**Background**
Machine shops with 50-taper machining centres need a pull stud for their tool holders. It stays screwed into the holder's small end, and the spindle's drawbar grips it to pull the holder into the taper. Coolant reaches the tool through it. We make tool holders and want to supply the stud ourselves.

**Goals**
- Take a working pull of 25 kN, and 60 kN once without yielding.
- Last 200,000 clampings without a crack.
- Stay seated on the holder at the working pull with coolant on.
- Pass coolant at 80 bar through an opening at least 10 mm across.
- Head true to its locating diameter within 0.03 mm; balanced for 8,000 rpm.
- Resist rust in coolant mist and in storage.

**Constraints**
Heights count from the holder's end face toward the drawbar.
- Gripper, to DIN 69872 form A, size 50: head 28 f7; shoulder at 75° to the axis, rising outward to a corner at 25 ±0.1 mm, measured before rounding; end at 34 ±0.1 mm. The fingers bear from 24 mm diameter outward. Closed, they need a neck no thicker than 21 mm down to 15 mm.
- The drawbar's coolant tube seals on the head's end, between 16 and 24 mm diameter. On release the drawbar knocks on this end.
- Holder: counterbore 25 H7, usable to 10 mm deep; tapped M24 x 3 – 6H from 13 mm, clear to 45 mm. Its end face is 40 mm across, and nothing may overhang it.
- Users tighten with a 30 mm spanner, to 150 N·m at most. More swells the holder's taper.
- 4,000 a year, in several lots.
- Our trade is turning, hardening and grinding holders. We have no forging or heading dies, and our slimmest turning insert has a 35° point.

The designer's answer:

**What pulls on the stud**

The drawbar pulls with 25 kN at every tool change, so the neck sees a load that comes and goes 200,000 times. The 60 kN proof pull comes once. Tightening adds a steady stretch between the holder's end face and the thread. At 150 N·m and a nut factor of 0.2, the preload is 150 / (0.2 × 0.024) = 31 kN.

Coolant that creeps up the thread also pushes the stud out of the holder. At 80 bar, on the area inside a 29 mm seat less the bore, that is 8 × (661 − 104) = 4.5 kN. Pull and coolant together make 29.5 kN, which the preload has to exceed.

**Locating the head**

The thread could centre the stud on its own, but its pitch diameter is 21.93 mm and a 6H hole measures at least 22.05 mm. That leaves 0.12 mm of play or more, too much for a head that must run true. A ground pilot of 24.97 mm does the centring in the 25 H7 counterbore, with 0.02 to 0.06 mm of play over both tolerances. It ends 10 mm deep, and 8.5 mm of it is cylindrical.

Height comes from a flat collar seat against the holder's end. The collar is 36 mm across, so it stays inside the 40 mm end face. The gripping face's outer corner, before rounding, stands 25 mm above the seat and the head's end 34 mm, as the gripper asks.

**From neck to collar**

The neck is 21 mm, the most the fingers allow. A square step down to the collar would turn the load sharply. A slim cone at 30° to the axis would spread the load, but it would reach 5 + 7.5 / tan 30° = 18 mm, among the fingers. A 45° cone on a 5 mm rim ends at 12.5 mm, and its R1.5 blend ends at about 13.1 mm. Both stay below the 15 mm limit.

**The corner under the head**

While the collar stays seated, this is where a fatigue crack is likeliest, so I want a large fillet that the fingers still clear. R1.5 ends at 23.2 mm diameter, inside the 24 mm where they begin to bear. R2 would end just under 24 mm, with next to no clearance, and R2.5 at 24.7 mm would lift them off the face.

The neck's section is π/4 × (21² − 11.5²) = 242 mm², so 25 kN gives 103 MPa. With a stress concentration of about 2 at the fillet, the peak is near 210 MPa.

The face itself runs out to 27.1 mm, where an R0.6 edge begins. Bearing from 24 mm outward, it carries 25 kN on 124 mm², or about 200 MPa for a full ring. Fingers that cover half the ring double that, so the face must be hard.

At the other end of the head, a 2 mm lead-in at 30° takes 1.15 mm off each side and guides the head between the open fingers.

**Two flats, not a hexagon**

A 30 mm hexagon would trim the seat on six sides. Outside the 29 mm recess it would leave about 93 mm², or 336 MPa under preload. Two opposed flats leave 245 mm² and 127 MPa, and they keep the stud balanced.

The flats are 29.9 mm apart and wider than the head, so a spanner or a cutter can come in from that end. They run out in the cone, about 4.6 mm high at the sides and 8 mm in the middle. Their edges at the seat are broken by 0.2 mm, so no burr holds the collar off. This leaves a closed seat ring only 0.25 mm wide at each flat.

**Thread and relief**

The M24 x 3 thread has 16.3 mm of full crest and ends 40 mm below the seat. Taking half of the cylinder at the pitch diameter as sheared, the area is π × 21.93 × 16.3 × 0.5 = 560 mm², and 60 kN gives 107 MPa.

Between pilot and thread, a 19.6 mm relief gives the threading insert room to run out. It lies 0.3 mm a side below the thread's root. Its 30° and 45° flanks and R1 corners can be followed by an insert and avoid a sharp notch.

The relief is the smallest section in the load path: π/4 × (19.6² − 11.5²) = 198 mm². It carries 158 MPa under preload and 303 MPa at 60 kN. If preload, pull and coolant simply added up, they would come to about 61 kN. With all 150 N·m taken as twist, tightening gives 115 MPa of shear and 254 MPa combined.

**The coolant path**

An 11.5 mm bore runs straight through. It is a stock drill size and clears the 10 mm asked for. The flat end between the 13.5 mm countersink and the lead-in at 25.7 mm covers the tube's sealing zone.

At the holder I rely on the seated collar and the close pilot. The narrow ring at the flats has no room for an O-ring groove. A groove in the pilot would fit, but it would shorten the guided length, so the model has none. Seepage stays open: if the test at 80 bar shows any, the pilot must take that groove and an O-ring.

**A hard skin on a tough core**

The fingers and the release knock need a hard surface, while the neck needs toughness. A through-hardened steel gives one at the expense of the other. I choose case-hardening steel 20MnCr5, carburised 0.6 mm deep to 55–60 HRC, with a core of at least 980 MPa tensile strength.

Thread and relief are stopped off so that they stay tough, and the bore is plugged. If case does form in the bore, the neck still has π/4 × (19.8² − 12.7²) = 181 mm² of core.

**Making 4,000 a year**

Forging dies would not pay at this number. The stud is turned from 40 mm bar, which leaves 2 mm a side around the collar. More than two thirds of the bar becomes chips.

- **Turning:** the shank end comes first, with its thread cut by a full-profile insert. The head end follows, held by the thread and seat. Faces to be ground keep 0.1 mm a side.
- **Milling and deburring:** the flats are milled and the stud is tumbled while soft, with its thread capped.
- **Hardening and blackening:** the bore is plugged for the furnace and cleared after it. Black oxide follows, so that grinding afterwards leaves the working faces bright.
- **Grinding:** head, gripping face, fillet, pilot and seat are ground between centres, on the bore's 60° countersinks. Head and pilot therefore share one axis. The head's end is ground past a half centre. The finished stud is then oiled.

A wheel cannot grind pilot and seat into a sharp corner. An undercut goes 0.5 mm into the pilot and 0.1 mm into the seat, with R0.5 corners. The seat side slopes at just under 3°, which our 35° insert clears in a 93° turning tool.

**Fitting it**

The stud is one piece, with no bought parts beyond the bar. The user:

1. cleans the threads, counterbore and seat;
2. holds the holder in a fixture, outside the spindle;
3. runs the stud in by hand, with molybdenum disulphide paste on thread and seat, until the collar seats;
4. tightens it on the flats to 150 N·m with a torque wrench;
5. checks for a gap under the collar and measures the projection.

**Check against the brief**

- **Working pull of 25 kN, proof pull of 60 kN:** met by calculation. At 60 kN the relief carries 303 MPa, or 363 MPa with all the tightening twist still in it, against a core of 980 MPa tensile strength. Paste can lower the nut factor to about 0.12 and so raise the preload to 150 / (0.12 × 0.024) = 52 kN. Simply added to the proof pull, that makes 112 kN, or 566 MPa, and 600 MPa with the twist. Such a core yields at roughly 680 MPa. Fingers on half the ring press the hard face at about 970 MPa.
- **200,000 clampings:** to be tested. The fillet's peak of about 210 MPa is an estimate. If the collar lifts, the relief and the first thread take more of the swing, and all of it once the preload is lost: 25,000 / 198 = 126 MPa before any notch effect, so the test must be run in a holder.
- **Staying seated:** not assured, and to be tested. At a nut factor of 0.2, 31 kN stands against 29.5 kN. At 0.25 the preload drops to 25 kN and the margin is gone. That is why thread and seat get a molybdenum disulphide paste. Before release, the preload it gives at 150 N·m, measured on several holders, must hold the collar down without overstressing the relief or swelling the holder's taper.
- **Coolant opening:** met, at 11.5 mm.
- **80 bar:** met for strength, with about 16 MPa of hoop stress at the relief. Leakage past the 0.25 mm ring is to be tested.
- **Runout of 0.03 mm:** to be tested on ground studs. It is measured from head to pilot; the pilot's play in the holder comes on top.
- **Balance at 8,000 rpm:** symmetrical by shape but for the thread's helix; to be tested.
- **Rust:** to be tested. Black oxide and the ground faces both depend on a film of oil. The studs must therefore be oiled after grinding, and again in use, as coolant washes the film off.
- **Gripper, holder and spanner sizes:** met as drawn. The neck is at its 21 mm limit, so its tolerance must run downward only. The ±0.1 mm heights are to be measured on each lot.
- **Torque limit of 150 N·m:** kept by the fitting steps, but an unswollen taper isn't shown. With paste, 150 N·m can pull as hard as 150 × 52 / 31 = 250 N·m at a nut factor of 0.2. If the measured holders swell, the torque must come down. Nothing on the stud stops a user from overtightening, so the instructions must call for a torque wrench.

The bore's plug is the other weak spot. If it is left out in hardening, the neck loses 23 mm² of tough core.

design.py (build123d, millimetres) builds the pieces and their assembly, and ends with product, the parts list, where each made piece names the folder of its shop programs. Its other words: order: each copy with the way it comes from, and how far; stands: false if it is held, hung or bolted down; mounted: what a wall, door or bench holds; part_of: the larger machine; yearly: how many are made in a year; spec: the ratings, loads, sizes and flows of such a product.

FILE: design.py
from math import radians, tan

from build123d import *


# The stud's axis is z. Heights count from the collar's seat toward the head.
F7 = 0.03  # middle of fit f7, off the ground diameters

# Head and neck, for a drawbar gripper to DIN 69872 (ISO 7388-3), size 50
HEAD_D = 28 - F7
HEAD_END = 34  # the drawbar's coolant tube seals on this ground face
LEAD_IN = 2
LEAD_IN_ANGLE = 30
GRIP_Z = 25  # outer edge of the gripping face
GRIP_ANGLE = 75
GRIP_EDGE_R = 0.6
NECK_D = 21
NECK_FILLET = 1.5

# Collar, which seats on the holder's small end, with flats for a 30 mm spanner
COLLAR_D = 36
COLLAR_RIM = 5
CONE_ANGLE = 45
SEAT_D = 29  # outside this the seat is a closed, ground ring
SEAT_CHAMFER = 0.3
FLATS = 30 - 0.1
FLAT_CHAMFER = 0.2  # where a flat meets the seat
BLEND = 1  # from the cone to the rim, and at both ends of the thread relief

# Pilot, for the holder's counterbore 25 H7. Its undercut also enters the seat (after DIN 509 F), so the wheel's corner runs free
PILOT_D = 25 - F7
PILOT_END = -10
PILOT_ANGLE = 45
UNDERCUT_WIDTH = 1.5
UNDERCUT_DEPTH = 0.5  # into the pilot
RECESS_DEPTH = 0.1  # into the seat, at the pilot's diameter
UNDERCUT_R = 0.5
RAMP_ANGLE = 30  # out of the undercut and out of the thread relief

# Thread M24 x 3 - 6g, right hand (ISO 965), for the holder's tapped hole 6H
THREAD_D = 24
PITCH = 3
THREAD_ANGLE = 60
CREST_D = THREAD_D - 0.1  # within 6g
ROOT_D = 20.2  # puts the pitch diameter at 21.93, within 6g
ROOT_WIDTH = 0.5  # the insert's rounded tip as a flat
THREAD_START = -42.5  # the groove begins clear of the tip
TURNS = 9
RELIEF_D = 19.6  # diameter to DIN 76
RELIEF_END = -17.5
TIP = -40
TIP_D = 19
TIP_ANGLE = 45

# Coolant passage; its countersinks are the centres for grinding
BORE_D = 11.5
CENTRE_D = 13.5
CENTRE_ANGLE = 60
COOLANT_BAR = 80


def run(d1, d2, angle):
    """Length of a cone between two diameters, at this angle to the axis."""
    return (d1 - d2) / 2 / tan(radians(angle))


END_D = HEAD_D - 2 * LEAD_IN * tan(radians(LEAD_IN_ANGLE))
NECK_TOP = GRIP_Z - run(HEAD_D, NECK_D, GRIP_ANGLE)
NECK_FOOT = COLLAR_RIM + run(COLLAR_D, NECK_D, CONE_ANGLE)
UNDERCUT_D = PILOT_D - 2 * UNDERCUT_DEPTH
UNDERCUT_END = -UNDERCUT_WIDTH + run(PILOT_D, UNDERCUT_D, RAMP_ANGLE)
RECESS_SLOPE = RECESS_DEPTH / (SEAT_D - PILOT_D)  # height for each mm of diameter
UNDERCUT_TOP = RECESS_SLOPE * (SEAT_D - UNDERCUT_D)
RELIEF_START = PILOT_END - run(PILOT_D, RELIEF_D, PILOT_ANGLE)
CREST_TOP = RELIEF_END - run(CREST_D, RELIEF_D, RAMP_ANGLE)
CREST_FOOT = TIP + run(CREST_D, TIP_D, TIP_ANGLE)

# Corners of the outline: diameter, height, radius
OUTLINE = [
    (0, HEAD_END, 0),
    (END_D, HEAD_END, 0),
    (HEAD_D, HEAD_END - LEAD_IN, 0),
    (HEAD_D, GRIP_Z, GRIP_EDGE_R),
    (NECK_D, NECK_TOP, NECK_FILLET),
    (NECK_D, NECK_FOOT, NECK_FILLET),
    (COLLAR_D, COLLAR_RIM, BLEND),
    (COLLAR_D, SEAT_CHAMFER, 0),
    (COLLAR_D - 2 * SEAT_CHAMFER, 0, 0),
    (SEAT_D, 0, 0),
    (UNDERCUT_D, UNDERCUT_TOP, UNDERCUT_R),
    (UNDERCUT_D, UNDERCUT_END, UNDERCUT_R),
    (PILOT_D, -UNDERCUT_WIDTH, 0),
    (PILOT_D, PILOT_END, 0),
    (RELIEF_D, RELIEF_START, BLEND),
    (RELIEF_D, RELIEF_END, BLEND),
    (CREST_D, CREST_TOP, 0),
    (CREST_D, CREST_FOOT, 0),
    (TIP_D, TIP, 0),
    (0, TIP, 0),
]


def make_pull_stud():
    # One turn of the thread's groove
    with BuildPart() as groove:
        with BuildLine() as turn:
            Helix(PITCH, PITCH, ROOT_D / 2)
        with BuildSketch(Plane.XZ):
            with Locations((ROOT_D / 2, 0)):
                depth = 2  # past the crests
                mouth = ROOT_WIDTH + 2 * depth * tan(radians(THREAD_ANGLE / 2))
                Polygon((0, -ROOT_WIDTH / 2), (depth, -mouth / 2), (depth, mouth / 2), (0, ROOT_WIDTH / 2), align=None)
        sweep(path=turn.line, is_frenet=True)

    with BuildPart() as stud:
        # Turned body
        with BuildSketch(Plane.XZ) as section:
            Polygon(*[(d / 2, z) for d, z, _ in OUTLINE], align=None)
            for d, z, radius in OUTLINE:
                if radius:
                    fillet(section.vertices().sort_by_distance((d / 2, z))[0], radius)
        revolve(axis=Axis.Z)

        # Spanner flats
        for side in (1, -1):
            split(bisect_by=Plane((side * FLATS / 2, 0, 0), z_dir=(-side, 0, 0)))
        chamfer(stud.edges().filter_by(Axis.Y), FLAT_CHAMFER)

        # Coolant passage, countersunk from both ends
        with Locations(Plane.XY.offset(HEAD_END), -Plane.XY.offset(TIP)):
            CounterSinkHole(BORE_D / 2, CENTRE_D / 2, counter_sink_angle=CENTRE_ANGLE)

        # Thread
        for k in range(TURNS):
            with Locations((0, 0, THREAD_START + k * PITCH)):
                add(groove.part, mode=Mode.SUBTRACT)
    return stud.part


if __name__ == "__main__":
    pull_stud = make_pull_stud()
    assembly = Compound(children=[
        Location((0, 0, FLATS / 2), (0, -90, 0)) * pull_stud,  # Pull stud-1
    ])

product = {
    "name": "Pull stud, 50 taper, M24, 75 degrees, bored for coolant",
    "yearly": 4000,
    "part_of": "tool holder with a 7:24 taper of size 50",
    "pieces": {
        "Pull stud": {
            "folder": "pull_stud", "material": "case-hardening steel 20MnCr5",
            "finish": "blackened steel",  # head, end, gripping face, pilot and seat are ground bright
            "threads": [{"male": True, "d": THREAD_D, "pitch": PITCH, "from": [0, 0, CREST_FOOT], "to": [0, 0, CREST_TOP]}],
        },
    },
    "order": [{"put": ["Pull stud-1"]}],
    "stands": False,
    "mounted": ["Pull stud-1"],  # held by thread, pilot and seat only, tightened to 150 N m
    "spec": {
        "size": [HEAD_END - TIP, COLLAR_D, FLATS],
        "grams": 215,
        "mates": [["Pull stud-1", "SK50 pull stud"], ["Pull stud-1", "M24"]],
        "loads": [{"on": "Pull stud-1", "newtons": 25000, "way": [-1, 0, 0], "at": [-GRIP_Z, 0, FLATS / 2]},
                  {"in": "Pull stud-1", "bar": COOLANT_BAR}],
        "flows": [{"of": "coolant", "bar": COOLANT_BAR, "in": [1 - HEAD_END, 0, FLATS / 2], "out": [-TIP - 1, 0, FLATS / 2], "bore": 11}],
    },
}
